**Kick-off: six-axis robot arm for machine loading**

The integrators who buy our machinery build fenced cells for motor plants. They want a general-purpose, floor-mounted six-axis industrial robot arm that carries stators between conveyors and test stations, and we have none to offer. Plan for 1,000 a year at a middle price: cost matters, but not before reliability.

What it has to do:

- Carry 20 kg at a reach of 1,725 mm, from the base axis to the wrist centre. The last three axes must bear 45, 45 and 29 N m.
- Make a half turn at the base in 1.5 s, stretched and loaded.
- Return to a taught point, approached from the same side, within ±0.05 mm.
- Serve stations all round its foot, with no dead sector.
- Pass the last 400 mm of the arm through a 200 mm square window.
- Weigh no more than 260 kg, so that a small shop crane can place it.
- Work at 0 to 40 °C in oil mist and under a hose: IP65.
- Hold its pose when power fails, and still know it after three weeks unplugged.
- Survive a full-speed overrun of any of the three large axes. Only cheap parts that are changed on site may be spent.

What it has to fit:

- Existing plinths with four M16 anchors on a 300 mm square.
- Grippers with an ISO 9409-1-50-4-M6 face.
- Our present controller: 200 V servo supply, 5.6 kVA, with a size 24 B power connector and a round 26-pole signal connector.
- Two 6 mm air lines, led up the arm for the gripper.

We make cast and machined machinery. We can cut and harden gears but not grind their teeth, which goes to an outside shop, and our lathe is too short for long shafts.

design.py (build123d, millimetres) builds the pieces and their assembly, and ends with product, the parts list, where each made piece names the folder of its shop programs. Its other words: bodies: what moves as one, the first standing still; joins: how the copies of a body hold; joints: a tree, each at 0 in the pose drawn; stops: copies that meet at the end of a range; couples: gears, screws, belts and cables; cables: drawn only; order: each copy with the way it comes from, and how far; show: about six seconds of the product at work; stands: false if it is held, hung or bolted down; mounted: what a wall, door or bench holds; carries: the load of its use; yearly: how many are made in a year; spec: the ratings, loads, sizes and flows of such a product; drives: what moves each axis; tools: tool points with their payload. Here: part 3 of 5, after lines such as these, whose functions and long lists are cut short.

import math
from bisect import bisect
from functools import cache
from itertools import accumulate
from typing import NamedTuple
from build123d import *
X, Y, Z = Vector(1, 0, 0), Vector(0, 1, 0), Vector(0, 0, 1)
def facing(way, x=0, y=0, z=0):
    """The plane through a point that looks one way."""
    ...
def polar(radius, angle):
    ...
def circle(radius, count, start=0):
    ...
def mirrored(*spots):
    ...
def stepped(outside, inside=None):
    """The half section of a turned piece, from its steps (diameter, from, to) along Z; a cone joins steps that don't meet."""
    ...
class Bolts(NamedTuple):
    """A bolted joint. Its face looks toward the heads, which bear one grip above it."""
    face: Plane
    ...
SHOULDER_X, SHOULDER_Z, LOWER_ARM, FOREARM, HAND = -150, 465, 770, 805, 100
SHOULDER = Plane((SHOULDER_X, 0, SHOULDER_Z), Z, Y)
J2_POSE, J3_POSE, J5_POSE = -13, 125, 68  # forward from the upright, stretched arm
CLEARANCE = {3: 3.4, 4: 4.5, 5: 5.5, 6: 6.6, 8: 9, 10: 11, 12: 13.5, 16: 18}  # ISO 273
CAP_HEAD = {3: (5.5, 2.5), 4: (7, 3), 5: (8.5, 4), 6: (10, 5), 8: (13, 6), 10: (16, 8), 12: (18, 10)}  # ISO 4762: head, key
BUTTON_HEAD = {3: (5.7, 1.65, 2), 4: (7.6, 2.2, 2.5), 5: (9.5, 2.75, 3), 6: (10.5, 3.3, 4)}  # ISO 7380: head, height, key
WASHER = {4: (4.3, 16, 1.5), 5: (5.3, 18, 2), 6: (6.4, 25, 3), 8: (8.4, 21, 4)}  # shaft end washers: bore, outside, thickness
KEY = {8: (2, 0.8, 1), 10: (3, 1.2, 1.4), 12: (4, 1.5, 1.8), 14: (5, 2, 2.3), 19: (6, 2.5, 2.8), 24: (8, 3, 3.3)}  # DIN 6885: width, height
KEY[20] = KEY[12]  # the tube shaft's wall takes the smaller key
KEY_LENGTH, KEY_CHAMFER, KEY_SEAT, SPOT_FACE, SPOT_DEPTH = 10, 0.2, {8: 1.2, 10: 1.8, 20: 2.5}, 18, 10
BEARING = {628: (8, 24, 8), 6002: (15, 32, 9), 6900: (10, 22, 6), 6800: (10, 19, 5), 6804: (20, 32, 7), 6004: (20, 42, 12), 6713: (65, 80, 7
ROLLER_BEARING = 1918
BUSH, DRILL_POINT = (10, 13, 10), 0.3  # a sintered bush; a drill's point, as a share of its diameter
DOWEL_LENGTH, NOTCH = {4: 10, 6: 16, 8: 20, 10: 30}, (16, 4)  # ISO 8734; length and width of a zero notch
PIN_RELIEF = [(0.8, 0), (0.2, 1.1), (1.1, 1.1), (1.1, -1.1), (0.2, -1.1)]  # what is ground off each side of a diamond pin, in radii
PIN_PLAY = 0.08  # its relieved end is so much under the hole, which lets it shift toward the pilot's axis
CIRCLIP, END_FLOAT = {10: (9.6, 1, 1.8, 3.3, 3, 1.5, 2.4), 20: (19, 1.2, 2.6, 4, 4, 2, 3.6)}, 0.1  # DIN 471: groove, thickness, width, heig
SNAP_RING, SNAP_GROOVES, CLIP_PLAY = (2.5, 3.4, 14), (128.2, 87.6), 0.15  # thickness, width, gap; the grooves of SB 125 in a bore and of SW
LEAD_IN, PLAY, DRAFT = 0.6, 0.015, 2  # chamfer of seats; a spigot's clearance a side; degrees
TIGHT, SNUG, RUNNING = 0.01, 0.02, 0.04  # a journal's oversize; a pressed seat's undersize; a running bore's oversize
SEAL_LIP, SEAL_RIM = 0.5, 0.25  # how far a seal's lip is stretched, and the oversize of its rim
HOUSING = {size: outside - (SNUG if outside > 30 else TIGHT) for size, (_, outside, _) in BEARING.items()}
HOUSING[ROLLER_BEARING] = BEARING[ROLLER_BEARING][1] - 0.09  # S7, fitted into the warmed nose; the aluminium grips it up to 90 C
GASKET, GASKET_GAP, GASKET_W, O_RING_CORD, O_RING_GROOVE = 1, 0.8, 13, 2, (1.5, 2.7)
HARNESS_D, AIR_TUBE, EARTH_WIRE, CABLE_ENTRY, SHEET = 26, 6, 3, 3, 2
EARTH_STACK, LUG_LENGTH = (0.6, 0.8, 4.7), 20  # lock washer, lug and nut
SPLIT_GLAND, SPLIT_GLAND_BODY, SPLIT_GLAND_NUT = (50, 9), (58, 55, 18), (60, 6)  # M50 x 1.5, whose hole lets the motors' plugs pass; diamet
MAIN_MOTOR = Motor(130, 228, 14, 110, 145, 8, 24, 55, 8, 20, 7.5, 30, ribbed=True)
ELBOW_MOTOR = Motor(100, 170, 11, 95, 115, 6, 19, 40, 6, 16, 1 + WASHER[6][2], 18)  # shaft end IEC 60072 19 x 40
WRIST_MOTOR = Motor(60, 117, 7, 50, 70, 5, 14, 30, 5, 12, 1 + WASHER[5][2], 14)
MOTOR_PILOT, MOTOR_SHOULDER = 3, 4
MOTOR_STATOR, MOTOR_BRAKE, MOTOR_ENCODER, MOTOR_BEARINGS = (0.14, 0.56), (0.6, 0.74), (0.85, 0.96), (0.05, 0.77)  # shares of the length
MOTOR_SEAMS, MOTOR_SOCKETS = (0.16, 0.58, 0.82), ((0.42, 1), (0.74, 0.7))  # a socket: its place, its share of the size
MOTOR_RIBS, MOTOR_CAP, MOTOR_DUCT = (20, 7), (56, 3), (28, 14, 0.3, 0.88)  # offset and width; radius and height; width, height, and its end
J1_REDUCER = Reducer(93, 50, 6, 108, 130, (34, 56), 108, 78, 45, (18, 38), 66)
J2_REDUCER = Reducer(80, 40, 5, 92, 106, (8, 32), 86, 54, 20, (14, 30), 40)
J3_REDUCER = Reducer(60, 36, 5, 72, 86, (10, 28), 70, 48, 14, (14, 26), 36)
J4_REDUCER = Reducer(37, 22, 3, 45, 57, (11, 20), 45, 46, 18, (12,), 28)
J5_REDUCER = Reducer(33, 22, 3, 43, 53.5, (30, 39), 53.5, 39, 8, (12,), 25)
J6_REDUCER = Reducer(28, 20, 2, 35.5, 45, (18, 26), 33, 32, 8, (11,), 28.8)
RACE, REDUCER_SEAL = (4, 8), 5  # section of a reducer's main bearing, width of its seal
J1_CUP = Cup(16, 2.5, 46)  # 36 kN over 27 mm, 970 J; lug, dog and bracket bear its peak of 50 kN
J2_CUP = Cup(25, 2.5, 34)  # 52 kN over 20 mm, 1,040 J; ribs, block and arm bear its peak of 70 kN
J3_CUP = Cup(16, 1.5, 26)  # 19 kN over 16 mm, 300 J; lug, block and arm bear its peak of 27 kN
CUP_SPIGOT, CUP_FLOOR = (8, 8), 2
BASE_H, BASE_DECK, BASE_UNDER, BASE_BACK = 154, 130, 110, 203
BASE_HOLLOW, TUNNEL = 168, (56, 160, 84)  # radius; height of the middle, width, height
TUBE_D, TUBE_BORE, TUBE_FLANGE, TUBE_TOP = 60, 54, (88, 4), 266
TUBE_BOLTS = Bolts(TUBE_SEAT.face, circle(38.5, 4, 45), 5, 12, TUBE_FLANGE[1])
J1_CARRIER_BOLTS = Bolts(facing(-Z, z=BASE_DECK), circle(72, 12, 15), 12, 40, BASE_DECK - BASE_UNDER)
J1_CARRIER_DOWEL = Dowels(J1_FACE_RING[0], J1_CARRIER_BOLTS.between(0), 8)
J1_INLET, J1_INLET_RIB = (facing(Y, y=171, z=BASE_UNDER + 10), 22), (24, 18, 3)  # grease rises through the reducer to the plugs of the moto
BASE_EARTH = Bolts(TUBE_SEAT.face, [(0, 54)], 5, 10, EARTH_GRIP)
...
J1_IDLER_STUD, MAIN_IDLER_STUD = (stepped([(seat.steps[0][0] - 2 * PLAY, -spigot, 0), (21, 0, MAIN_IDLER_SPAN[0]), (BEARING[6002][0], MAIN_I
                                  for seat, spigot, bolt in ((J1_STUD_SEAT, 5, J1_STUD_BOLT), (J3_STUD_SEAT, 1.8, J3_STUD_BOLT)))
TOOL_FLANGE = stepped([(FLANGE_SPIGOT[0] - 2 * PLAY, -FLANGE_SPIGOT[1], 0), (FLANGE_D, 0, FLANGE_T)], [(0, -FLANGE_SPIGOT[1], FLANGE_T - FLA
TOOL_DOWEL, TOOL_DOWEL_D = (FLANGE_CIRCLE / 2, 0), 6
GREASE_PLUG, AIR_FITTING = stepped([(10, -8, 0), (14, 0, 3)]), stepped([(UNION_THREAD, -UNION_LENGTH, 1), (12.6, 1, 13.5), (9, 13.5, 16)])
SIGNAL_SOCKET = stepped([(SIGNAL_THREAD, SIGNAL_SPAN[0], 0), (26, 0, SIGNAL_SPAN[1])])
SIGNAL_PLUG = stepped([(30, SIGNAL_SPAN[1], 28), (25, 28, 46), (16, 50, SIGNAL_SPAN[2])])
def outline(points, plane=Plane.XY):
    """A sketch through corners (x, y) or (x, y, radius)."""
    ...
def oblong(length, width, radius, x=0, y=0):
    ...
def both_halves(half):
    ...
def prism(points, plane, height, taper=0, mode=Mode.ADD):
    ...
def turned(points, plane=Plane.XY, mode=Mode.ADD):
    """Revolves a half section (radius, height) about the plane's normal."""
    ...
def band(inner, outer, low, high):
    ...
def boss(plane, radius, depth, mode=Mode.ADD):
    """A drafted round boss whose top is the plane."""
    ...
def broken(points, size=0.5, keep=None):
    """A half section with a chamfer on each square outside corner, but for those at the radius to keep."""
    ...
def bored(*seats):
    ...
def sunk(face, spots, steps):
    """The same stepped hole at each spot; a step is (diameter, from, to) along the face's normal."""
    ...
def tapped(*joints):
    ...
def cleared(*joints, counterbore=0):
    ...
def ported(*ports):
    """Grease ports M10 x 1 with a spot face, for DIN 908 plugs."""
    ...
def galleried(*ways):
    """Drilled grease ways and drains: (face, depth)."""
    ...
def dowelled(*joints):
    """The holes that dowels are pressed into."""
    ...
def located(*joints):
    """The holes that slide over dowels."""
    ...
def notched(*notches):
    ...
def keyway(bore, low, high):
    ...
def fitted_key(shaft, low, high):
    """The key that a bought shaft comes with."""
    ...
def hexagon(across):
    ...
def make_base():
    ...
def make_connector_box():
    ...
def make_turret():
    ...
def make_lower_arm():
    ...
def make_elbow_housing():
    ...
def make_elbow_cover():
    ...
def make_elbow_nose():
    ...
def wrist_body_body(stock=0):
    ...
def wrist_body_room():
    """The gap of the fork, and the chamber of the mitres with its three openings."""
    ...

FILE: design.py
def make_wrist_body():
    with BuildPart() as wrist:
        add(wrist_body_body())
        add(wrist_body_room(), mode=Mode.SUBTRACT)
        bored(ROOT_SEAT, *CARTRIDGE_SEATS, *STUD_SEATS, J5_CASE_SEAT, SUPPORT_SEAT)
        dowelled(J5_CASE_DOWEL)
        located(WRIST_DOWEL._replace(face=facing(X, WRIST_ROOT)))
        notched(WRIST_NOTCH)
        tapped(WRIST_BOLTS._replace(face=ROOT_SEAT.face), INPUT_BOLTS, J5_CASE_BOLTS, SUPPORT_BOLTS, *CARTRIDGE_BOLTS, *STUD_BOLTS, *WRIST_COVER_BOLTS)
        ported(WRIST_PORT)
        galleried(*CHEEK_WAYS)
    return wrist.part


def teardrop(inset, plane):
    """The outline of a wrist cover."""
    (x0, r0), (x1, r1) = WRIST_COVER
    angle = math.degrees(math.acos((r1 - r0) / (x0 - x1)))
    with BuildSketch(plane) as sketch:
        with BuildLine():
            nose = CenterArc((x0, 0), r0 - inset, -angle, 2 * angle)
            tail = CenterArc((x1, 0), r1 - inset, angle, 360 - 2 * angle)
            Line(nose @ 1, tail @ 0)
            Line(tail @ 1, nose @ 0)
        make_face()
    return sketch.sketch


def wrist_cover_room():
    with BuildPart() as room:
        extrude(teardrop(WRIST_COVER_WALL, Plane.XY.offset(-4)), WRIST_COVER_H - WRIST_COVER_WALL + 4, taper=3)
        fillet(room.faces().sort_by(Axis.Z)[-1].edges(), WRIST_COVER_EDGE - WRIST_COVER_WALL)
        for x, y in WRIST_COVER_SPOTS:
            boss(facing(-Z, x, y, -5), COVER_BOSS_R, WRIST_COVER_H + 5, Mode.SUBTRACT)
        face, depth = COVER_PORT
        boss(-face.offset(-depth), COVER_PORT_R, depth, Mode.SUBTRACT)
    return room.part


def wrist_cover_body(stock=0):
    with BuildPart() as cover:
        extrude(teardrop(-0.2, Plane.XY.offset(-4)), WRIST_COVER_H + 4, taper=3)
        fillet(cover.faces().sort_by(Axis.Z)[-1].edges(), WRIST_COVER_EDGE)
        split(bisect_by=Plane.XY.offset(GASKET_GAP - stock), keep=Keep.TOP)
    return cover.part


def make_wrist_cover():
    with BuildPart() as cover:
        add(wrist_cover_body())
        add(wrist_cover_room(), mode=Mode.SUBTRACT)
        cleared(WRIST_COVER_BOLTS[0]._replace(face=Plane.XY), counterbore=WRIST_COVER_H)
        face, ((d, depth),) = WRIST_COVER_RELIEF
        sunk(face, [(0, 0)], [(d, 0, -depth)])
        ported(COVER_PORT)
    return cover.part


def tilt_housing_body(stock=0):
    with BuildPart() as housing:
        half, end = TILT_HALF + stock, J6_SEAT_X + stock
        turned([(0, -half - stock), (TILT_R, -half), (TILT_R, 10, 12), (TILT_SHROUD, 26, 6), (TILT_SHROUD, half), (0, half + stock)])
        turned([(0, TILT_BELL[0][1]), *TILT_BELL, (TILT_BELL[-1][0], end), (0, end + stock)], facing(X))
    return housing.part


def tilt_housing_room():
    with BuildPart() as room:
        turned(stepped([(TRUNNION_D - 6, -TILT_HALF - 10, J5_OUTPUT_Z + 5), (2 * J5_REDUCER.body - 2, J5_OUTPUT_Z + 5, TILT_HALF + 10)]))
        turned(band(0, J6_CASE_SEAT.steps[1][0] / 2 - 3, -10, J6_SEAT_X + 10), facing(X))
    return room.part


def make_tilt_housing():
    with BuildPart() as housing:
        add(tilt_housing_body())
        add(tilt_housing_room(), mode=Mode.SUBTRACT)
        for seat in (J5_OUTPUT_SEAT, TRUNNION_SEAT):
            split(bisect_by=seat.face, keep=Keep.BOTTOM)
        bored(J5_OUTPUT_SEAT, TRUNNION_SEAT, J6_CASE_SEAT)
        cleared(J5_OUTPUT_BOLTS, counterbore=25)
        tapped(TRUNNION_BOLTS, J6_CASE_BOLTS)
        dowelled(J5_OUTPUT_DOWEL, J6_CASE_DOWEL)
        notched(*TILT_NOTCHES)
        ported(*TILT_PORTS)
    return housing.part


# ---------------------------------------------------------------- machined pieces

def stop_outline():
    with BuildSketch(STOP_BOLTS.face) as sketch:
        Polygon(*band(STOP_EAR, BASE_BACK + 1, -STOP_HALF, STOP_HALF), align=None)
        Circle(STOP_R, mode=Mode.SUBTRACT)
        fillet(sketch.vertices(), 5)
    return sketch.sketch


def dog_slots():
    """The slot that the dog's head runs in, and a pocket for a cup at each end."""
    length = J1_CUP.length + 4
    pockets = [oblong(J1_CUP_ROOM, length, 3.5, DOG_X, side * (J1_ANVIL_Y - length / 2)) for side in (1, -1)]
    return [outline(points, STOP_BOLTS.face) for points in (oblong(DOG_HEAD[0] + 4 * DOG_PLAY, 2 * J1_ANVIL_Y - 2, 6, DOG_X), *pockets)]


def make_stop_bracket():
    with BuildPart() as bracket:
        extrude(stop_outline(), STOP_H)
        for slot in dog_slots():
            extrude(slot, STOP_H, mode=Mode.SUBTRACT)
        dowelled(*J1_CUP_HOLES)
        cleared(STOP_BOLTS, counterbore=STOP_H)
        sunk(STOP_DOWELS.face, STOP_DOWELS.spots, [(STOP_DOWEL_HOLE, 0, STOP_DOWELS.depth)])
    return bracket.part


def make_stop_dog():
    with BuildPart() as dog:
        prism(oblong(*DOG_FOOT), facing(-Z), DOG_SUNK)
        prism(oblong(*DOG_HEAD), Plane.XY, DOG_H)
    return dog.part


def cup_section(cup):
    (spigot, depth), bore = CUP_SPIGOT, cup.d - 2 * cup.wall
    return broken(stepped([(spigot + SNUG, -depth, 0), (cup.d, 0, cup.length)], [(0, -depth, CUP_FLOOR), (bore, CUP_FLOOR, cup.length)]), keep=bore / 2)


def make_j1_crush_cup():
    return ring(cup_section(J1_CUP))


def make_j2_crush_cup():
    return ring(cup_section(J2_CUP))


def make_j3_crush_cup():
    return ring(cup_section(J3_CUP))


def make_cable_tube():
    with BuildPart() as tube:
        turned(broken(CABLE_TUBE, 1))
        for mouth in (facing(Z, z=-TUBE_FLANGE[1]), facing(-Z, z=TUBE_TOP - BASE_UNDER)):
            turned(stepped([TUBE_GROOVE]), mouth, Mode.SUBTRACT)
        cleared(TUBE_BOLTS.seen_from(CABLE_TUBE_AT))
    return tube.part


def make_tube_liner():
    with BuildPart() as liner:
        turned(broken(TUBE_LINER))
        turned(band(LINER_NECK[0] / 2, TUBE_D / 2, *LINER_NECK[1:]), mode=Mode.SUBTRACT)
    return liner.part


def cup_notches():
    """The room for the folds at each side of the J2 block's web."""
    floor = Plane.XY.offset(J2_BLOCK_SEAT.origin.Z - ARM_FACE)
    return [outline(oblong(*J2_CUP_ROOM, y=side * (J2_WEB[1] + J2_CUP_ROOM[1]) / 2), floor) for side in (1, -1)]


def make_j2_stop_block():
    with BuildPart() as block:
        prism(oblong(*J2_BLOCK[:2], BLOCK_R), Plane.XY, J2_BLOCK[2])
        prism(oblong(*J2_WEB[:2], BLOCK_R / 3), Plane.XY, J2_WEB[2])
        for notch in cup_notches():
            extrude(notch, J2_BLOCK[2], mode=Mode.SUBTRACT)
        dowelled(J2_CUP_HOLE)
        cleared(BLOCK_BOLTS[0]._replace(face=Plane.XY))
    return block.part


def block_head():
    """The J3 block's outline above its pocket: a wedge, whose flanks carry the crush cups."""
    with BuildSketch() as head:
        RectangleRounded(*BLOCK[:2], BLOCK_R)
        for anvil in J3_ANVILS:
            with Locations((anvil.origin.X, anvil.origin.Y)):
                Rectangle(BLOCK[1], BLOCK[0], X.get_signed_angle(anvil.z_dir, Z), (Align.MIN, Align.CENTER), Mode.SUBTRACT)
    return head.sketch


def make_stop_block():
    with BuildPart() as block:
        prism(oblong(*BLOCK[:2], BLOCK_R), Plane.XY, BLOCK_SUNK)
        extrude(block_head(), BLOCK[2])
        cleared(BLOCK_BOLTS[1]._replace(face=Plane.XY), counterbore=BLOCK[2])
        dowelled(*J3_CUP_HOLES)
    return block.part


def make_j3_motor_plate():
    with BuildPart() as plate:
        prism(J3_PLATE, Plane.XY.offset(J3_PLATE_Z), J3_PLATE_T)
        prism(oblong(*J3_MOTOR_PAD), Plane.XY.offset(J3_MOTOR_Z), J3_PLATE_Z - J3_MOTOR_Z)
        bored(J3_MOTOR_SEAT)
        cleared(J3_PLATE_BOLTS)
        sunk(J3_CHAMBERS[2].face, [(0, 0)], [J3_HEAD_ROOM])
        sunk(J3_PLATE_DOWELS.face, J3_PLATE_DOWELS.spots, [(J3_PLATE_DOWELS.d, 0, J3_PLATE_T)])
        tapped(J3_MOTOR_BOLTS, ELBOW_EARTH)
    return plate.part


def make_bulkhead():
    with BuildPart() as disc:
        turned(broken(BULKHEAD, keep=BULKHEAD_RELIEF / 2))
        bored(*[seat.seen_from(BULKHEAD_AT) for seat in WRIST_MOTOR_SEATS])
        cleared(BULKHEAD_BOLTS.seen_from(BULKHEAD_AT))
        tapped(*[bolts.seen_from(BULKHEAD_AT) for bolts in WRIST_MOTOR_BOLTS])
    return disc.part


def make_roll_hub():
    with BuildPart() as hub:
        turned(broken(ROLL_HUB, 0.8))
        turned(band(HUB_GROOVE[0] / 2, NOSE_SEAL[0] / 2, *HUB_GROOVE[1:]), mode=Mode.SUBTRACT)
        cleared(J4_OUTPUT_BOLTS.seen_from(J4_OUTPUT_BOLTS.face))
        tapped(FOREARM_BOLTS.seen_from(J4_OUTPUT_BOLTS.face))
        dowelled(*[dowel.seen_from(J4_OUTPUT_BOLTS.face) for dowel in (J4_OUTPUT_DOWEL, FOREARM_DOWEL)])
        notched(HUB_NOTCH.seen_from(J4_OUTPUT_BOLTS.face))
    return hub.part


def make_input_cartridge():
    with BuildPart() as cartridge:
        turned(broken(INPUT_CARTRIDGE))
        cleared(INPUT_BOLTS._replace(face=Plane.XY))
    return cartridge.part


def make_cross_cartridge():
    with BuildPart() as cartridge:
        turned(broken(CROSS_CARTRIDGE))
        cleared(CARTRIDGE_BOLTS[0].seen_from(CROSS_AT[0]))
    return cartridge.part


def make_trunnion():
    with BuildPart() as trunnion:
        turned(broken(TRUNNION))
        cleared(TRUNNION_BOLTS.seen_from(CROSS_AT[2]))
    return trunnion.part


def make_support_cartridge():
    with BuildPart() as cartridge:
        turned(broken(SUPPORT_CARTRIDGE))
        cleared(SUPPORT_BOLTS.seen_from(CROSS_AT[2]))
    return cartridge.part


def make_idler_stud():
    with BuildPart() as stud:
        turned(broken(IDLER_STUD, 0.3, keep=CLEARANCE[4] / 2))
    return stud.part


def make_j1_idler_stud():
    with BuildPart() as stud:
        turned(broken(J1_IDLER_STUD, 0.3, keep=CLEARANCE[J1_STUD_BOLT.m] / 2))
    return stud.part


def make_main_idler_stud():
    with BuildPart() as stud:
        turned(broken(MAIN_IDLER_STUD, 0.3, keep=CLEARANCE[6] / 2))
    return stud.part


def make_tool_flange():
    """ISO 9409-1-50-4-M6."""
    with BuildPart() as flange:
        turned(broken(TOOL_FLANGE))
        cleared(FLANGE_BOLTS.seen_from(FLANGE_BOLTS.face), counterbore=6)
        tapped(TOOL_HOLES.seen_from(FLANGE_BOLTS.face))
        sunk(Plane.XY, [TOOL_DOWEL], [(TOOL_DOWEL_D, 0, FLANGE_T)])
        dowelled(FLANGE_DOWEL.seen_from(FLANGE_BOLTS.face))
    return flange.part


def keyseat_outline(diameter, z, open_end=0, side=X):
    """On the floor under a key at z; open_end is 1 or -1 where it runs out at the shaft's end, so that the key slides in."""
    with BuildSketch(Plane((diameter / 2 - KEY_SEAT[diameter]) * side + (z + open_end * KEY_LENGTH / 2) * Z, Z.cross(side), side)) as seat:
        SlotOverall((1 + abs(open_end)) * KEY_LENGTH, KEY[diameter][0] - SNUG, rotation=90)
    return seat.sketch


def keyseat(diameter, z, open_end=0, side=X):
    extrude(keyseat_outline(diameter, z, open_end, side), diameter, mode=Mode.SUBTRACT)


def clip_span(diameter, z, side):
    """The groove of a circlip that holds a face at z."""
    return sorted((z, z + side * (CIRCLIP[diameter][1] + END_FLOAT)))


def tube_shaft_section():
    (diameter, bore), (depth, cone), length = TUBE_SHAFT, TUBE_LEAD, TUBE_SHAFT_SPAN[1] - TUBE_SHAFT_SPAN[0]
    return stepped([(diameter - 2 * depth, 0), (diameter, cone, length - cone), (diameter - 2 * depth, length)], [(bore, 0, length)])


def inner_shaft_section():
    (start, end), (depth, cone), journal = INNER_SHAFT_SPAN, INNER_LEAD, DRIVE_MITRE.bore
    length, shoulder = end - start, APEX_X - THRUST_SPAN[1] - start
    return stepped([(INNER_SHAFT - 2 * depth, 0), (INNER_SHAFT, cone, shoulder), (journal, shoulder, length - cone), (journal - 2 * depth, length)], [(0, 0, length)])


def make_tube_shaft():
    (diameter, _), (start, _), seat = TUBE_SHAFT, TUBE_SHAFT_SPAN, (BUSH[1] - SNUG) / 2
    with BuildPart() as tube:
        turned(tube_shaft_section())
        turned([(0, 0), (seat + LEAD_IN, 0), (seat, LEAD_IN), (seat, BUSH_SEAT), (0, BUSH_SEAT + DRILL_POINT * BUSH[1])], mode=Mode.SUBTRACT)
        for x, side in TUBE_CLIPS:
            turned(band(CIRCLIP[diameter][0] / 2, diameter, *clip_span(diameter, x - start, side)), mode=Mode.SUBTRACT)
        keyseat(diameter, TUBE_KEYS[0] - start, -1)
        keyseat(diameter, TUBE_KEYS[1] - start)
    return tube.part


def make_inner_shaft():
    start, end = INNER_SHAFT_SPAN
    with BuildPart() as shaft:
        turned(inner_shaft_section())
        for x, side in INNER_CLIPS:
            turned(band(CIRCLIP[INNER_SHAFT][0] / 2, INNER_SHAFT, *clip_span(INNER_SHAFT, x - start, side)), mode=Mode.SUBTRACT)
        keyseat(INNER_SHAFT, INNER_KEY - start)
        keyseat(DRIVE_MITRE.bore, APEX_X - MITRE_KEY - start, 1, -Y)
        tapped(MITRE_SCREW._replace(face=facing(Z, z=end - start)))
    return shaft.part


# ---------------------------------------------------------------- gears

def half_gap(module, teeth, radius, backlash=BACKLASH):
    """Half the angle, in degrees, of the gap between two involute teeth of 20 degrees."""
    pitch, pressure = module * teeth / 2, math.radians(20)
    roll = math.acos(min(pitch * math.cos(pressure) / radius, 1))
    return math.degrees((math.pi * module / 2 + backlash) / (2 * pitch) + math.tan(roll) - roll - math.tan(pressure) + pressure)


def toothed(gear):
    """Turns a spur gear's blank, and cuts its teeth and its keyway; one tooth lies on +X."""
    root, top = gear.tip - 2.25 * gear.module, gear.tip + 0.3
    flank = [polar(r, half_gap(gear.module, gear.teeth, r)) for r in (root, (root + top) / 2, top)]
    other = [(x, -y) for x, y in flank]
    with BuildSketch() as gap:
        with BuildLine():
            ThreePointArc(*flank)
            ThreePointArc(*other)
            Line(flank[0], other[0])
            Line(flank[2], other[2])
        make_face()
    with BuildSketch(Plane.XY.offset(gear.span[0])) as gaps:
        with PolarLocations(0, gear.teeth, 180 / gear.teeth):
            add(gap.sketch)
    turned(broken(gear.blank, keep=gear.tip))
    extrude(gaps.sketch, gear.span[1] - gear.span[0], dir=Z, mode=Mode.SUBTRACT)
    if gear.bore:
        keyway(gear.bore, 0, gear.hub)


def spur_gear(gear, bolts=None):
    with BuildPart() as wheel:
        toothed(gear)
        if bolts:
            cleared(bolts._replace(face=Plane.XY))
    return wheel.part


def make_j1_pinion():
    with BuildPart() as pinion:
        toothed(J1_PINION)
        turned(band(J1_NECK[0] / 2, J1_NECK[0], *J1_NECK[1:]), mode=Mode.SUBTRACT)
        galleried(J1_RUN_OUT)
        keyway(*J1_KEYWAY)
    return pinion.part


def make_j1_idler():
    return spur_gear(J1_IDLER)


def make_j1_centre_gear():
    return spur_gear(J1_WHEEL, J1_WHEEL_BOLTS)


def make_j3_pinion():
    return spur_gear(J3_PINION)


def make_j3_idler():
    return spur_gear(J3_IDLER)


def make_j3_wheel():
    return spur_gear(J3_WHEEL)


def make_j4_pinion():
    return spur_gear(J4_PINION)


def make_j4_wheel():
    return spur_gear(J4_WHEEL, J4_WHEEL_BOLTS)


def make_j5_pinion():
    return spur_gear(J5_PINION)


def make_j5_wheel():
    return spur_gear(J5_WHEEL)


def make_j6_pinion():
    return spur_gear(J6_PINION)


def make_j6_wheel():
    return spur_gear(J6_WHEEL)


def make_bend_gear():
    return spur_gear(BEND_GEAR)


def make_idler_gear():
    return spur_gear(IDLER)


def make_cross_shaft():
    with BuildPart() as shaft:
        toothed(CROSS_SHAFT)
        keyseat(SMALL_MITRE.bore, MITRE_KEY, -1)
        tapped(MITRE_SCREW)
    return shaft.part


def on_cone(distance, height):
    """Radius and z of a point above a mitre's pitch cone."""
    return (distance + height) / math.sqrt(2), (distance - height) / math.sqrt(2)


def mitre_blank(gear):
    outer, inner = gear.cone, gear.cone - gear.width
    back = on_cone(outer, -1.25 * MITRE_MODULE - 2)
    mouth, seat = (HOUSING[628] / 2, [(gear.bore / 2, THRUST_SPAN[1]), (HOUSING[628] / 2, THRUST_SPAN[1])]) if gear is TUBE_MITRE else (gear.bore / 2, [])
    return broken([(mouth, gear.front), (math.sqrt(2) * inner - gear.front, gear.front), on_cone(inner, MITRE_MODULE * inner / outer), on_cone(outer, MITRE_MODULE), back,
                   (gear.hub / 2, back[1]), (gear.hub / 2, gear.back), (gear.bore / 2, gear.back), *seat], 0.3)


def mitre_flank(gear, distance):
    """A gap's flank on the back cone at that distance from the apex: (half width, height) at foot, middle and tip."""
    module, teeth = MITRE_MODULE * distance / gear.cone, gear.teeth * math.sqrt(2)
    pitch = module * teeth / 2
    spots = [polar(pitch + h, half_gap(module, teeth, pitch + h, MITRE_BACKLASH)) for h in (MITRE_ROOT[1] - 1.25 * module, 0.1 * module, module + 0.4)]
    return [(max(across, MITRE_ROOT[0]), up - pitch) for up, across in spots]

def mitre_gear(gear, *set_screws):
    with BuildPart() as gap:
        for distance in gear.ends:
            flank = mitre_flank(gear, distance)
            other = [(-across, up) for across, up in flank]
            with BuildSketch(Plane((X + Z).normalized() * distance, -Y, X + Z)):
                with BuildLine():
                    ThreePointArc(*flank)
                    Line(flank[2], other[2])
                    ThreePointArc(*other[::-1])
                    ThreePointArc(other[0], (0, flank[0][1] - MITRE_ROOT[1]), flank[0])
                make_face()
        loft(ruled=True)
    with BuildPart() as mitre:
        turned(mitre_blank(gear))
        with PolarLocations(0, gear.teeth, 180 / gear.teeth):
            add(gap.part, mode=Mode.SUBTRACT)
        keyway(gear.bore, 0, gear.back)
        tapped(*set_screws)
    return mitre.part


def make_small_mitre():
    return mitre_gear(SMALL_MITRE)


def make_drive_mitre():
    return mitre_gear(DRIVE_MITRE)


def make_cross_mitre():
    return mitre_gear(CROSS_MITRE)


def make_tube_mitre():
    return mitre_gear(TUBE_MITRE, MITRE_SET_SCREW)


def meshed(wheel, pinion, angle):
    """How far a pinion is turned to mesh with a wheel that it stands at that angle from."""
    return Rot(0, 0, angle + 180 + (180 + angle * wheel.teeth) / pinion.teeth)


# ---------------------------------------------------------------- sheet, gaskets and board

def pierced(bolts):
    with Locations(*bolts.spots):
        Hole(CLEARANCE[bolts.m] / 2)


def make_connector_plate():
    with BuildPart() as plate:
        prism(oblong(*PANEL_SIZE, 6), Plane.XY, SHEET)
        prism(oblong(*SOCKET_CUTOUT, 2, *SOCKET_AT), Plane.XY, SHEET, mode=Mode.SUBTRACT)
        pierced(PANEL_BOLTS)
        with Locations(SIGNAL_AT):
            Hole(SIGNAL_THREAD / 2 + 0.15)
        with Locations(*AIR_INLETS.spots):
            Hole(UNION_THREAD / 2 + 0.15)
        pierced(EARTH_BOLT)
        with Locations(SOCKET_AT), Locations(*SOCKET_BOLTS.spots):
            Hole(CLEARANCE[SOCKET_BOLTS.m] / 2)
    return plate.part


def make_entry_plate():
    with BuildPart() as plate:
        prism(oblong(*ENTRY_PLATE), Plane.XY, SHEET)
        pierced(BOX_BOLTS)
        with Locations(HARNESS_ENTRY, LEADS_ENTRY):
            Hole(SPLIT_GLAND[0] / 2 + 0.15)
    return plate.part


def make_battery_lid():
    with BuildPart() as lid:
        prism(oblong(*LID_SIZE, 8), Plane.XY, SHEET)
        pierced(LID_BOLTS)
    return lid.part


def make_turret_cover():
    with BuildPart() as cover:
        prism(oblong(*COVER_SIZE), Plane.XY, SHEET)
        pierced(COVER_BOLTS[0])
        with Locations(COVER_HOLE):
            Hole(SPLIT_GLAND[0] / 2 + 0.15)
    return cover.part


def make_bearing_retainer():
    bore, outside, thickness = RETAINER
    with BuildPart() as retainer:
        turned(band(bore / 2, outside / 2, 0, thickness))
        pierced(TRUNNION_BOLTS)
    return retainer.part


def make_harness_bracket():
    (toe, back), t, r = GUIDE_FOOT, GUIDE_T, GUIDE_BEND_R
    with BuildPart() as bracket:
        prism([(toe, 0), (back, 0, r + t), (back, GUIDE_LEG), (back - t, GUIDE_LEG), (back - t, t, r), (toe, t)], Plane.XZ.offset(-GUIDE_W / 2), GUIDE_W)
        fillet(bracket.edges().filter_by(lambda edge: math.isclose(edge.length, t)), GUIDE_CORNER)
        pierced(GUIDE_BOLTS)
        cleared(GUIDE_CLIP_BOLT)
    return bracket.part


def make_entry_gasket():
    with BuildPart() as gasket:
        prism(oblong(*ENTRY_PLATE), Plane.XY, GASKET)
        prism(oblong(*TUNNEL[1:], 16, y=HARNESS_ENTRY[1]), Plane.XY, GASKET, mode=Mode.SUBTRACT)
        pierced(BOX_BOLTS)
    return gasket.part


def make_plate_gasket():
    with BuildPart() as gasket:
        prism(oblong(*PANEL_SIZE, 6), Plane.XY, GASKET)
        prism(oblong(PANEL_SIZE[0] - 2 * GASKET_W, PANEL_SIZE[1] - 2 * GASKET_W, 12), Plane.XY, GASKET, mode=Mode.SUBTRACT)
        pierced(PANEL_BOLTS)
    return gasket.part


def make_lid_gasket():
    with BuildPart() as gasket:
        prism(oblong(*LID_SIZE, 8), Plane.XY, GASKET)
        prism(oblong(*LID_WINDOW, 7), Plane.XY, GASKET, mode=Mode.SUBTRACT)
        pierced(LID_BOLTS)
    return gasket.part


def make_turret_gasket():
    with BuildPart() as gasket:
        prism(oblong(*COVER_SIZE), Plane.XY, GASKET)
        prism(oblong(*COVER_WINDOW), Plane.XY, GASKET, mode=Mode.SUBTRACT)
        pierced(COVER_BOLTS[0])
    return gasket.part


def make_elbow_gasket():
    with BuildPart() as gasket:
        prism(both_halves(SLANT_RIM), Plane.XY, GASKET)
        prism(both_halves(SLANT_OPENING), Plane.XY, GASKET, mode=Mode.SUBTRACT)
        pierced(ELBOW_COVER_BOLTS)
    return gasket.part


def make_wrist_gasket():
    with BuildPart() as gasket:
        extrude(teardrop(0, Plane.XY), GASKET)
        extrude(teardrop(WRIST_COVER_WALL + 1, Plane.XY), GASKET, mode=Mode.SUBTRACT)
        with BuildSketch():
            with Locations(*WRIST_COVER_SPOTS):
                Circle(COVER_BOSS_R)
        extrude(amount=GASKET)
        pierced(WRIST_COVER_BOLTS[0])
    return gasket.part


def make_battery_board():
    with BuildPart() as board:
        prism(oblong(*BOARD[:2], 0), Plane.XY, BOARD[2])
        with Locations(*BOARD_POSTS, *mirrored(*[(0, CELL_Y + y) for y in HOLDER_PEGS])):
            Hole(BOARD_HOLE / 2)
    return board.part


# ---------------------------------------------------------------- bought units

def motor_rings(motor):
    """Half sections of what lies round a motor's rotor."""
    side, length, journal = motor.side, motor.length, motor.shaft / 2 + 3
    spans = {"stator": (0.255 * side, 0.44, MOTOR_STATOR), "brake": (journal + 0.5, 0.4, MOTOR_BRAKE), "encoder": (motor.shaft / 4 + 0.3, 0.3, MOTOR_ENCODER)}
    rings = {name: band(inner, outer * side, low * length, high * length) for name, (inner, outer, (low, high)) in spans.items()}
    return rings | {"bearing": band(journal + 0.05, 0.27 * side, 0, 0.05 * length)}


def motor_frame(motor):
    side, length, flange = motor.side, motor.length, motor.flange
    with BuildPart() as frame:
        prism(oblong(side, side, 0), Plane.XY, flange)
        turned(band(0, motor.bolt_circle / 2 + 0.072 * side, 0, flange), mode=Mode.INTERSECT)
        turned(broken(band(0, motor.pilot / 2, -MOTOR_PILOT, 1)))
        seams = [flange, *[share * length for share in MOTOR_SEAMS], length - MOTOR_CAP[1] * motor.ribbed]
        for k, (low, high) in enumerate(zip(seams, seams[1:])):  # end shield, stator, brake housing and encoder cap
            prism(circle((side / 2 - 0.5 - k % 2) / math.cos(math.pi / 8), 8, 22.5), Plane.XY.offset(low), high - low)
        chamfer(frame.faces().sort_by(Axis.Z)[-1].edges(), 0.03 * side)
        if motor.ribbed:
            turned(broken(band(0, MOTOR_CAP[0], seams[-1] - 2, length), 1))
            for angle in (90, 180, 270):
                for y in (MOTOR_RIBS[0], -MOTOR_RIBS[0]):
                    prism(oblong(6, MOTOR_RIBS[1], 2, side / 2 - 1, y), Plane.XY.offset(seams[1]).rotated((0, 0, angle)), seams[3] - seams[1])
            width, height, low, high = MOTOR_DUCT
            prism(oblong(width, (high - low) * length, 8), facing(X, side / 2 - 2, z=(low + high) / 2 * length), height, 6)
        for face, size in motor.sockets:  # socket and plug are one block on the frame
            prism(oblong(size, 1.3 * size, 0.3 * size), face.offset(-2), size + 2)
        pierced(Bolts(Plane.XY, circle(motor.bolt_circle / 2, 4, 45), motor.m, 0, 0))
        rings = motor_rings(motor)
        turned(band(0, motor.shaft / 2 + 3.3, -MOTOR_PILOT, MOTOR_ENCODER[1] * length), mode=Mode.SUBTRACT)
        for _, (radius, low), (_, high), _ in (rings[name] for name in ("stator", "brake", "encoder")):
            turned(band(0, radius, low, high), mode=Mode.SUBTRACT)
        for place in motor.bearings:
            turned(rings["bearing"], Plane(place), Mode.SUBTRACT)
    return frame.part


def motor_rotor(motor):
    radius, journal, magnets, length = motor.shaft / 2, motor.shaft / 2 + 3, motor.side / 4, motor.length
    low, high, tail = MOTOR_STATOR[0] * length + 3, MOTOR_STATOR[1] * length - 3, MOTOR_ENCODER[0] * length - 1
    with BuildPart() as rotor:
        turned(broken([(0, -motor.shaft_end), (radius, -motor.shaft_end), (radius, -MOTOR_SHOULDER), (journal, -MOTOR_SHOULDER), (journal, low), (magnets, low),
                       (magnets, high), (journal, high), (journal, tail), (radius / 2, tail), (radius / 2, tail + 10), (0, tail + 10)]))
        fitted_key(motor.shaft, 2 - motor.shaft_end, -MOTOR_SHOULDER - 2)
        tapped(motor.end_screw)
    return rotor.part


def motor_parts(motor):
    return {"frame": motor_frame(motor), "rotor": motor_rotor(motor)} | {name: ring(points) for name, points in motor_rings(motor).items()}


def reducer_case(unit, bolts, dowels, threaded=False):
    low, high = unit.flange_span
    rear = [(unit.rear, high), (unit.rear, unit.end)] if unit.end > high else []
    with BuildPart() as case:
        turned(broken([(unit.output + 0.4, unit.start), (unit.body, unit.start), (unit.body, low), (unit.flange, low), (unit.flange, high), *rear,
                       (unit.shaft + 0.4, unit.end), (unit.shaft + 0.4, unit.carrier + 0.4), (unit.output + 0.4, unit.carrier + 0.4)]))
        for z, width in [(z, RACE[1]) for z in unit.bearings] + [(unit.start, REDUCER_SEAL)]:
            turned(band(0, unit.output + RACE[0], z, z + width), mode=Mode.SUBTRACT)
        turned(band(unit.groove / 2, unit.flange + 1, unit.o_ring - O_RING_GROOVE[1] / 2, unit.o_ring + O_RING_GROOVE[1] / 2), mode=Mode.SUBTRACT)
        if threaded:
            tapped(bolts)
        else:
            cleared(bolts, counterbore=high - low - bolts.grip)
        located(dowels)
    return case.part


def reducer_output(unit, bolts, dowels):
    with BuildPart() as output:
        turned(broken(band(unit.shaft + 0.5, unit.output, 0, unit.carrier)))
        tapped(bolts)
        located(dowels)
    return output.part


def reducer_bearing(unit):
    return ring(broken(band(unit.output + 0.05, unit.output + RACE[0], 0, RACE[1])))


def reducer_seal(unit):
    return lip_seal(2 * unit.output, 2 * (unit.output + RACE[0]), REDUCER_SEAL, rim=0)


def reducer_input(points, bolts=None, key=None, keyed_bore=None, mitre=None):
    with BuildPart() as shaft:
        turned(broken(points, 0.4))
        if bolts:
            tapped(bolts)
        if key:
            fitted_key(*key)
        if keyed_bore:
            keyway(*keyed_bore)
        if mitre:
            keyseat(mitre.bore, MITRE_KEY, -1)
    return shaft.part


def ring(points):
    with BuildPart() as part:
        turned(points)
    return part.part


@cache
def washer(bore, outside, thickness):
    return ring(band(bore / 2, outside / 2, 0, thickness))


def raceway(size, gap=0, inset=0):
    """The outside of an inner ring. Balls run in its groove and so hold the outer ring, while rollers slide off; drawn as a V"""
    bore, outside, width = BEARING[size]
    radius, depth = bore / 2 + 0.16 * (outside - bore) + gap, 0.05 * (outside - bore)
    groove = [(radius, width / 2 - depth), (radius - depth, width / 2), (radius, width / 2 + depth)]
    return [(radius, inset), *groove * (size != ROLLER_BEARING), (radius, width - inset)]


@cache
def inner_ring(size):
    bore, _, width = BEARING[size]
    return ring([(bore / 2, width), (bore / 2, 0), *raceway(size)])


@cache
def outer_ring(size):
    # Its balls and seals are one body with it and stand back from the faces
    bore, outside, width = BEARING[size]
    race = (outside - 0.3 * (outside - bore)) / 2
    return ring([(race, 0.3), (race, 0), (outside / 2, 0), (outside / 2, width), (race, width), (race, width - 0.3), *raceway(size, 0.1, 0.3)[::-1]])


@cache
def lip_seal(shaft, outside, width, rim=SEAL_RIM):
    """DIN 3760 A: the air side lies on z = 0."""
    shape = [(0.25, 0), (0.93, 0), (1, 0.1), (1, 0.9), (0.93, 1), (0.74, 1), (0.74, 0.28), (0.4, 0.28), (0.4, 0.95), (0.2, 0.95), (0, 0.72), (0.2, 0.28)]
    return ring([(shaft / 2 + (a * (outside + rim - shaft) / 2 or -SEAL_LIP), b * width) for a, b in shape])


@cache
def o_ring(bore):
    with BuildPart() as cord:
        Torus((bore + O_RING_CORD) / 2, O_RING_CORD / 2)
    return cord.part


def circlip(shaft):
    groove, thickness, width, lug, lug_width, hole, gap = CIRCLIP[shaft]
    inner, across, hanging = groove / 2, (gap + lug_width) / 2, (Align.CENTER, Align.MAX)
    with BuildPart() as clip:
        with BuildSketch() as flat:
            with Locations((0, 0.2 * width)):
                Circle(inner + 0.8 * width)
            with Locations((-across, -0.6 * inner), (across, -0.6 * inner)):
                Rectangle(lug_width, inner + lug, align=hanging)
            Circle(inner + lug, mode=Mode.INTERSECT)
            Circle(inner, mode=Mode.SUBTRACT)
            Rectangle(gap, inner + 2 * lug, align=hanging, mode=Mode.SUBTRACT)
            fillet(flat.vertices(), 0.15 * width)
            down = math.sqrt((inner + lug - hole) ** 2 - across ** 2)
            with Locations((-across, -down), (across, -down)):
                Circle(hole / 2, mode=Mode.SUBTRACT)
        extrude(amount=thickness)
    return clip.part


def snap_ring(groove, way):
    """Stands out of its groove, outward (1) or inward (-1); the hub's is low enough to pass through the bearing's rollers."""
    thickness, width, gap = SNAP_RING
    with BuildPart() as clip:
        turned(band(groove / 2, groove / 2 + way * width, 0, thickness))
        prism(band(0, groove, -gap / 2, gap / 2), Plane.XY, thickness, mode=Mode.SUBTRACT)
    return clip.part


def make_standoff():
    with BuildPart() as standoff:
        turned(band(0, POST_D / 2, 0, POST_H))
        tapped(POST_THREAD)
    return standoff.part


@cache
def cap_screw(m, length):
    head, key = CAP_HEAD[m]
    with BuildPart() as screw:
        turned([(0, -length), (0.4 * m, -length), (m / 2, 0.1 * m - length), (m / 2, 0), (head / 2, 0), (head / 2, 0.9 * m), (head / 2 - 0.09 * m, m), (0, m)])
        prism(hexagon(key), Plane.XY.offset(0.45 * m), m, mode=Mode.SUBTRACT)
    return screw.part


@cache
def button_screw(m, length):
    head, height, key = BUTTON_HEAD[m]
    with BuildPart() as screw:
        turned([(0, -length), (0.4 * m, -length), (m / 2, 0.1 * m - length), (m / 2, 0), (head / 2, 0), (head / 2, 0.15 * height), (0.42 * head, 0.55 * height), (0.22 * head, height), (0, height)])
        prism(hexagon(key), Plane.XY.offset(0.35 * height), height, mode=Mode.SUBTRACT)
    return screw.part


def screws(frame, *joints, kind=cap_screw):
    return [frame * head * kind(bolts.m, bolts.length) for bolts in joints for head in bolts.heads]


def end_washer(frame, bolts):
    return frame * bolts.heads[0] * Pos(0, 0, -WASHER[bolts.m][2]) * washer(*WASHER[bolts.m])


def make_set_screw():
    with BuildPart() as screw:
        turned(broken(band(0, MITRE_SET_SCREW.m / 2, -MITRE_SET_SCREW.length, 0), 0.4))
        prism(hexagon(MITRE_SET_SCREW.m / 2), facing(-Z), 2.3, mode=Mode.SUBTRACT)
    return screw.part


@cache
def pin(diameter, relieved):
    length, radius = DOWEL_LENGTH[diameter], diameter / 2
    with BuildPart() as dowel:
        turned(broken(band(0, radius, 0, length), diameter / 10))
        if relieved:
            turned(band(radius - PIN_PLAY / 2, diameter, length / 2, length), mode=Mode.SUBTRACT)
            for side in (1, -1):
                prism([(side * radius * x, radius * y) for x, y in PIN_RELIEF], Plane.XY.offset(length / 2), length / 2, mode=Mode.SUBTRACT)
    return dowel.part


def pins(frame, *joints):
    return [frame * dowels.face.location * Pos(x, y, -DOWEL_LENGTH[dowels.d] / 2) * Rot(0, 0, math.degrees(math.atan2(y, x))) * pin(dowels.d, dowels.relieved)
            for dowels in joints for x, y in dowels.spots]


@cache
def parallel_key(shaft):
    with BuildPart() as key:
        with BuildSketch():
            SlotOverall(KEY_LENGTH, KEY[shaft][0])
        extrude(amount=KEY[shaft][0])
        chamfer(key.faces().sort_by(Axis.Z)[0].edges() + key.faces().sort_by(Axis.Z)[-1].edges(), KEY_CHAMFER)
    return key.part


def make_grease_plug():
    with BuildPart() as plug:
        turned(broken(GREASE_PLUG))
        prism(hexagon(5), Plane.XY.offset(-2), 6, mode=Mode.SUBTRACT)
    return plug.part


def make_air_fitting():
    with BuildPart() as fitting:
        prism(hexagon(15), Plane.XY, 4)
        turned(broken(AIR_FITTING))
        sunk(Plane.XY, [(0, 0)], [(AIR_TUBE, 20, 4), (AIR_TUBE - 2, 4, 2), (AIR_TUBE, 2, -UNION_LENGTH)])
    return fitting.part


def bell_mouth(plane, radius, mode):
    """A trumpet that opens from a radius of the plane."""
    flare = BELL_R - math.sqrt(BELL_R ** 2 - BELL_LENGTH ** 2)
    with BuildSketch(Plane(plane.origin, plane.x_dir, -plane.y_dir), mode=Mode.PRIVATE) as half:
        with BuildLine():
            TangentArc((radius, 0), (radius + flare, BELL_LENGTH), tangent=(0, 1))
            Polyline((radius + flare, BELL_LENGTH), (0, BELL_LENGTH), (0, 0), (radius, 0))
        make_face()
    revolve(half.sketch, Axis(plane.origin, plane.z_dir), mode=mode)


def split_gland(ways, leads):
    """Its halves close round the cables and clamp them; drawn as one body"""
    (thread, length), (outside, flats, body) = SPLIT_GLAND, SPLIT_GLAND_BODY
    with BuildPart() as gland:
        turned(broken(stepped([(outside, -body, 0), (thread, 0, length)]), 1))
        prism(hexagon(flats), Plane.XY.offset(-body), body + length, mode=Mode.INTERSECT)
        for spot, d in zip(ways, leads):
            with Locations(spot):
                Hole(d / 2)
        if len(ways) == 1:
            bell_mouth(Plane.XY.offset(length - BELL_LENGTH), leads[0] / 2, Mode.SUBTRACT)
    return gland.part


def make_harness_clip():
    """A lined P-clip: its screw at the origin, the harness along X, the bell mouth of its lining toward -X."""
    throat = facing(-X, -CLIP_W / 2, -CLIP_ARM, CLIP_R)
    with BuildPart() as clip:
        prism(oblong(CLIP_W - 0.2, CLIP_ARM + 9, 4, y=3 - CLIP_ARM / 2), Plane.XY, CLIP_BOLTS.grip)
        turned(band(HARNESS_D / 2, CLIP_R - 0.1, -CLIP_W / 2, CLIP_W / 2), facing(X, 0, -CLIP_ARM, CLIP_R))
        bell_mouth(throat, CLIP_R - 0.5, Mode.ADD)
        bell_mouth(throat, HARNESS_D / 2, Mode.SUBTRACT)
        Hole(CLEARANCE[CLIP_BOLTS.m] / 2)
    return clip.part


def make_base_socket():
    with BuildPart() as socket:
        prism(oblong(*SOCKET_FLANGE, 5), Plane.XY, SOCKET_BOLTS.grip)
        prism(oblong(*SOCKET[:2], 6), Plane.XY, SOCKET[2])
        prism(oblong(SOCKET_CUTOUT[0] - 4, SOCKET_CUTOUT[1] - 4, 2), facing(-Z), SOCKET_INSERT)
        for side in (1, -1):  # locking levers
            prism(oblong(SOCKET[0] - 30, 22, 5), facing(side * Y, y=side * SOCKET[1] / 2, z=SOCKET[2]), 4)
        pierced(SOCKET_BOLTS)
    return socket.part


def make_base_plug():
    with BuildPart() as hood:
        prism(oblong(*SOCKET[:2], 6), Plane.XY, HOOD[0][2])
        loft([outline(oblong(*size, 6), Plane.XY.offset(z)) for *size, z in HOOD], ruled=True)
        prism(hexagon(34), Plane.XY.offset(HOOD[-1][2]), 9)
        turned([(0, 0), (16, 0), (16, HOOD_GLAND, 4), (0, HOOD_GLAND)], Plane.XY.offset(HOOD[-1][2]))
    return hood.part


def make_signal_socket():
    with BuildPart() as socket:
        turned(broken(SIGNAL_SOCKET))
        prism(hexagon(27), Plane.XY, 4)
    return socket.part


def make_signal_plug():
    return ring(broken(SIGNAL_PLUG, 1))


@cache
def hexagon_nut(m, across, height):
    with BuildPart() as nut:
        prism(hexagon(across), Plane.XY, height)
        Hole(m / 2)
    return nut.part


def make_earth_lug():
    with BuildPart() as lug:
        prism(oblong(15, 9, 4.4, 3), Plane.XY, EARTH_STACK[1])
        turned(band(0, 2.8, 8, LUG_LENGTH), facing(X, z=2.6))
        Hole(CLEARANCE[EARTH_BOLT.m] / 2)
    return lug.part


# ---------------------------------------------------------------- places

GROUND = Location()
ARM_AT = SHOULDER.location * Rot(0, 0, -J2_POSE)
ELBOW_AT = ARM_AT * Pos(LOWER_ARM, 0) * Rot(0, 0, -J3_POSE)
WRIST_AT = ELBOW_AT * Pos(FOREARM, 0)
HAND_AT = WRIST_AT * Rot(0, 0, -J5_POSE)
PLATE_AT, LID_AT = PANEL.offset(GASKET_GAP).location, LID.offset(GASKET_GAP).location
BOARD_AT = LID_AT * facing(-Z, z=-POST_H).location
COVERS_AT = [face.offset(GASKET_GAP).location for face in (WHITE_COVER, BLACK_COVER)]
EARTHS = [("turret", GROUND, TURRET_EARTH, 180), ("elbow", ELBOW_AT, ELBOW_EARTH, -20), ("lower arm", ARM_AT, ARM_EARTH, 15),
          ("base", GROUND, BASE_EARTH, -10), ("base", GROUND, BOX_EARTH, 180)]  # link, screw, and the way that its lug points
EARTHS_AT = [PLATE_AT * facing(-Z, *EARTH_BOLT.spots[0], -WELD_NUT[1]).location] + [link * bolts.face.location * Pos(*bolts.spots[0]) * Rot(0, 0, way) for _, link, bolts, way in EARTHS]
HARNESS_GLANDS_AT, LEAD_GLANDS_AT = ([ENTRY.location * Pos(*entry), cover * Pos(*COVER_HOLE)] for entry, cover in zip((HARNESS_ENTRY, LEADS_ENTRY), COVERS_AT))
SIGNAL_SOCKET_AT, GLAND_NUT_AT = PLATE_AT * Pos(*SIGNAL_AT, SHEET), Pos(0, 0, SHEET) * Rot(0, 0, 90)
GUIDE_AT = ELBOW_AT * GUIDE.location
CLIPS_AT = [ARM_AT * Pos(*spot, CLIP_Z) * Rot(0, 0, turn) for spot, turn in zip(CLIP_BOLTS.spots, (0, 180))] + [GUIDE_AT * GUIDE_CLIP_BOLT.face.offset(GUIDE_T).location * Rot(0, 0, -90 - GUIDE_RISE)]
SQUEEZED, SUNK_IN = Pos(0, 0, (GASKET_GAP - GASKET) / 2), Pos(0, 0, -O_RING_GROOVE[0] / 2)

MOTOR_FACES = [J1_MOTOR_SEAT.face.location, J2_MOTOR_SEAT.face.location, *[ELBOW_AT * seat.face.location for seat in (J3_MOTOR_SEAT, *WRIST_MOTOR_SEATS)]]
MOTORS = [MAIN_MOTOR, MAIN_MOTOR, ELBOW_MOTOR, WRIST_MOTOR, WRIST_MOTOR, WRIST_MOTOR]
MOTORS_AT = [face * Rot(0, 0, sockets) for face, sockets in zip(MOTOR_FACES, (-90, 0, -90, 90, 90, 0))]
ROTOR_TURNS = [meshed(J1_IDLER, J1_PINION, 0), GROUND, meshed(J3_IDLER, J3_PINION, 180),
               *[meshed(*pair, -angle) for pair, angle in zip(((J4_WHEEL, J4_PINION), (J5_WHEEL, J5_PINION), (J6_WHEEL, J6_PINION)), WRIST_MOTOR_ANGLES)]]
ROTORS_AT = [face * turn for face, turn in zip(MOTOR_FACES, ROTOR_TURNS)]
PINIONS_AT = [rotor * facing(-Z, z=-MOTOR_SHOULDER).location for rotor in ROTORS_AT]
MAIN_STUDS_AT = [J1_STUD_SEAT.face.location, ELBOW_AT * J3_STUD_SEAT.face.location]
MAIN_IDLER_BEARINGS_AT = [stud * Pos(0, 0, z) for stud in MAIN_STUDS_AT for _, z, _ in MAIN_IDLER_SEATS]

REDUCERS = [J1_REDUCER, J2_REDUCER, J3_REDUCER, J4_REDUCER, J5_REDUCER, J6_REDUCER]
CASE_FACES = [facing(Z, z=BASE_DECK), facing(Z, z=J2_CARRIER_Y), facing(Z, LOWER_ARM, z=J3_CARRIER_Z), facing(-X, J4_OUTPUT_X), facing(Z, z=J5_OUTPUT_Z), facing(-X, J6_OUTPUT_X)]
OUTPUT_FACES = [CASE_FACES[0], facing(Y, SHOULDER_X, J2_CARRIER_Y, SHOULDER_Z), facing(Z, z=J3_CARRIER_Z), *CASE_FACES[3:]]
CASES_AT = [link * face.location for link, face in zip((GROUND, ARM_AT, ARM_AT, ELBOW_AT, WRIST_AT, HAND_AT), CASE_FACES)]
OUTPUTS_AT = [link * face.location for link, face in zip((GROUND, GROUND, ELBOW_AT, ELBOW_AT, HAND_AT, HAND_AT), OUTPUT_FACES)]
CASE_HOLES = [bolts.seen_from(face) for bolts, face in zip((J1_CASE_BOLTS, J2_CASE_BOLTS, J3_CASE_BOLTS, J4_CASE_BOLTS, J5_CASE_BOLTS, J6_CASE_BOLTS), CASE_FACES)]
OUTPUT_HOLES = [bolts.seen_from(face) for bolts, face in zip((J1_CARRIER_BOLTS, J2_CARRIER_BOLTS, J3_CARRIER_BOLTS, J4_OUTPUT_BOLTS, J5_OUTPUT_BOLTS, FLANGE_BOLTS), OUTPUT_FACES)]

CASE_PINS = [dowels.seen_from(face) for dowels, face in zip((J1_CASE_DOWEL, J2_CASE_DOWEL, J3_CASE_DOWEL, J4_CASE_DOWEL, J5_CASE_DOWEL, J6_CASE_DOWEL), CASE_FACES)]
OUTPUT_PINS = [dowels.seen_from(face) for dowels, face in zip((J1_CARRIER_DOWEL, J2_CARRIER_DOWEL, J3_CARRIER_DOWEL, J4_OUTPUT_DOWEL, J5_OUTPUT_DOWEL, FLANGE_DOWEL), OUTPUT_FACES)]
J1_INPUT_HOLES, J4_INPUT_HOLES = J1_WHEEL_BOLTS.seen_from(CASE_FACES[0]), J4_WHEEL_BOLTS.seen_from(CASE_FACES[3])

CROSSES_AT = [WRIST_AT * face.location for face in CROSS_AT]
STUDS_AT = [WRIST_AT * seat.face.location for seat in STUD_SEATS]
IDLERS_AT = [stud * Pos(0, 0, GEAR_PLANE[0] - CHEEK_OUT) for stud in STUDS_AT]
IDLER_BEARINGS_AT = [idler * Pos(0, 0, z) for idler in IDLERS_AT for _, z, _ in IDLER_SEATS]
APEX_AT = ELBOW_AT * facing(-X, APEX_X).location
J6_MESH = 90 + 180 / SMALL_MITRE.teeth - J5_POSE
DRIVE_MITRE_AT = APEX_AT * Rot(0, 0, 90)
SMALL_MITRES_AT = [CROSSES_AT[1], CROSSES_AT[2], HAND_AT * facing(X).location * Rot(0, 0, -J6_MESH)]
KEYED_MITRES_AT = [*SMALL_MITRES_AT, CROSSES_AT[0]]
SCREWED_MITRES_AT = [*KEYED_MITRES_AT, DRIVE_MITRE_AT]
BLOCKS_AT = [ARM_AT * bolts.face.location for bolts in BLOCK_BOLTS]
PORTS = [(GROUND, [J1_INLET, *J1_PORTS, J2_INLET]), (ARM_AT, ARM_PORTS), (ELBOW_AT, [J3_PORT, *J4_PORTS]), (WRIST_AT, [WRIST_PORT]),
         *[(WRIST_AT * bolts.face.location, [COVER_PORT]) for bolts in WRIST_COVER_BOLTS], (HAND_AT, TILT_PORTS), (ELBOW_AT, NOSE_PORTS)]
PORTS_AT = [link * face.location for link, ports in PORTS for face, _ in ports]


def roll(x, way=X):
    """A place on the J4 axis."""
    return ELBOW_AT * facing(way, x).location


def keyed(frame, shaft, z=0):
    """The floor of a keyseat in a shaft along the frame's Z."""
    return frame * Plane((shaft / 2 - KEY_SEAT[shaft], 0, z), Z, X).location


SMALL_BEARINGS_AT = [cross * Pos(0, 0, z) for cross in CROSSES_AT for z in CROSS_BEARINGS] + [roll(ELBOW_FRONT)]

if __name__ == "__main__":
    main, elbow, wrist = motor_parts(MAIN_MOTOR), motor_parts(ELBOW_MOTOR), motor_parts(WRIST_MOTOR)
    turret_cover, turret_gasket, wrist_cover, wrist_gasket = make_turret_cover(), make_turret_gasket(), make_wrist_cover(), make_wrist_gasket()
    j1_crush_cup, j2_crush_cup, j3_crush_cup = make_j1_crush_cup(), make_j2_crush_cup(), make_j3_crush_cup()
    cross_shaft, small_mitre, idler_gear, idler_stud, cross_cartridge = make_cross_shaft(), make_small_mitre(), make_idler_gear(), make_idler_stud(), make_cross_cartridge()
    standoff, harness_clip, grease_plug, air_fitting = make_standoff(), make_harness_clip(), make_grease_plug(), make_air_fitting()
    harness_gland, gland_nut, earth_lug, tube_liner = split_gland([(0, 0)], [HARNESS_D]), hexagon_nut(SPLIT_GLAND[0], *SPLIT_GLAND_NUT), make_earth_lug(), make_tube_liner()
    assembly = Compound(children=[
        GROUND * make_base(),  # Base-1
        ENTRY.location * make_entry_plate(),  # Entry plate-1
        ENTRY.offset(SHEET).location * SQUEEZED * make_entry_gasket(),  # Entry gasket-1
        GROUND * make_connector_box(),  # Connector box-1
        PLATE_AT * make_connector_plate(),  # Connector plate-1
        PANEL.location * SQUEEZED * make_plate_gasket(),  # Plate gasket-1
        LID_AT * make_battery_lid(),  # Battery lid-1
        LID.location * SQUEEZED * make_lid_gasket(),  # Lid gasket-1
        BOARD_AT * make_battery_board(),  # Battery board-1
        GROUND * make_stop_bracket(),  # Stop bracket-1
        Pos(DOG_X, 0, BASE_H - DOG_PLAY) * make_stop_dog(),  # Stop dog-1
        *[anvil.location * j1_crush_cup for anvil in J1_ANVILS],  # J1 crush cup
        CABLE_TUBE_AT.location * make_cable_tube(),  # Cable tube-1
        *[end.location * tube_liner for end in (CABLE_TUBE_AT.offset(-TUBE_FLANGE[1]), facing(-Z, z=TUBE_TOP))],  # Tube liner
        GROUND * make_turret(),  # Turret-1
        COVERS_AT[0] * turret_cover,  # Turret cover-1
        COVERS_AT[1] * turret_cover,  # Motor lead cover-1
        *[face.location * SQUEEZED * turret_gasket for face in (WHITE_COVER, BLACK_COVER)],  # Turret gasket
        PINIONS_AT[0] * make_j1_pinion(),  # J1 pinion-1
        MAIN_STUDS_AT[0] * make_j1_idler(),  # J1 idler-1
        MAIN_STUDS_AT[0] * make_j1_idler_stud(),  # J1 idler stud-1
        MAIN_STUDS_AT[1] * make_main_idler_stud(),  # Main idler stud-1
        J1_WHEEL_BOLTS.face.location * make_j1_centre_gear(),  # J1 centre gear-1
        ARM_AT * make_lower_arm(),  # Lower arm-1
        BLOCKS_AT[0] * make_j2_stop_block(),  # J2 stop block-1
        *[BLOCKS_AT[0] * anvil.location * j2_crush_cup for anvil in J2_ANVILS],  # J2 crush cup
        BLOCKS_AT[1] * make_stop_block(),  # Stop block-1
        *[BLOCKS_AT[1] * anvil.location * j3_crush_cup for anvil in J3_ANVILS],  # J3 crush cup
        ELBOW_AT * make_elbow_housing(),  # Elbow housing-1
        ELBOW_AT * SLANT.location * make_elbow_cover(),  # Elbow cover-1
        ELBOW_AT * SLANT.location * SQUEEZED * make_elbow_gasket(),  # Elbow gasket-1
        ELBOW_AT * make_elbow_nose(),  # Elbow nose-1
        GUIDE_AT * make_harness_bracket(),  # Harness bracket-1
        ELBOW_AT * make_j3_motor_plate(),  # J3 motor plate-1
        PINIONS_AT[2] * make_j3_pinion(),  # J3 pinion-1
        MAIN_STUDS_AT[1] * make_j3_idler(),  # J3 idler-1
        ELBOW_AT * facing(-Z, z=J3_WHEEL_Z).location * make_j3_wheel(),  # J3 wheel-1
        roll(BULKHEAD_X) * make_bulkhead(),  # Bulkhead-1
        PINIONS_AT[3] * make_j4_pinion(),  # J4 pinion-1
        PINIONS_AT[4] * make_j5_pinion(),  # J5 pinion-1
        PINIONS_AT[5] * make_j6_pinion(),  # J6 pinion-1
        roll(J4_INPUT_X, -X) * make_j4_wheel(),  # J4 wheel-1
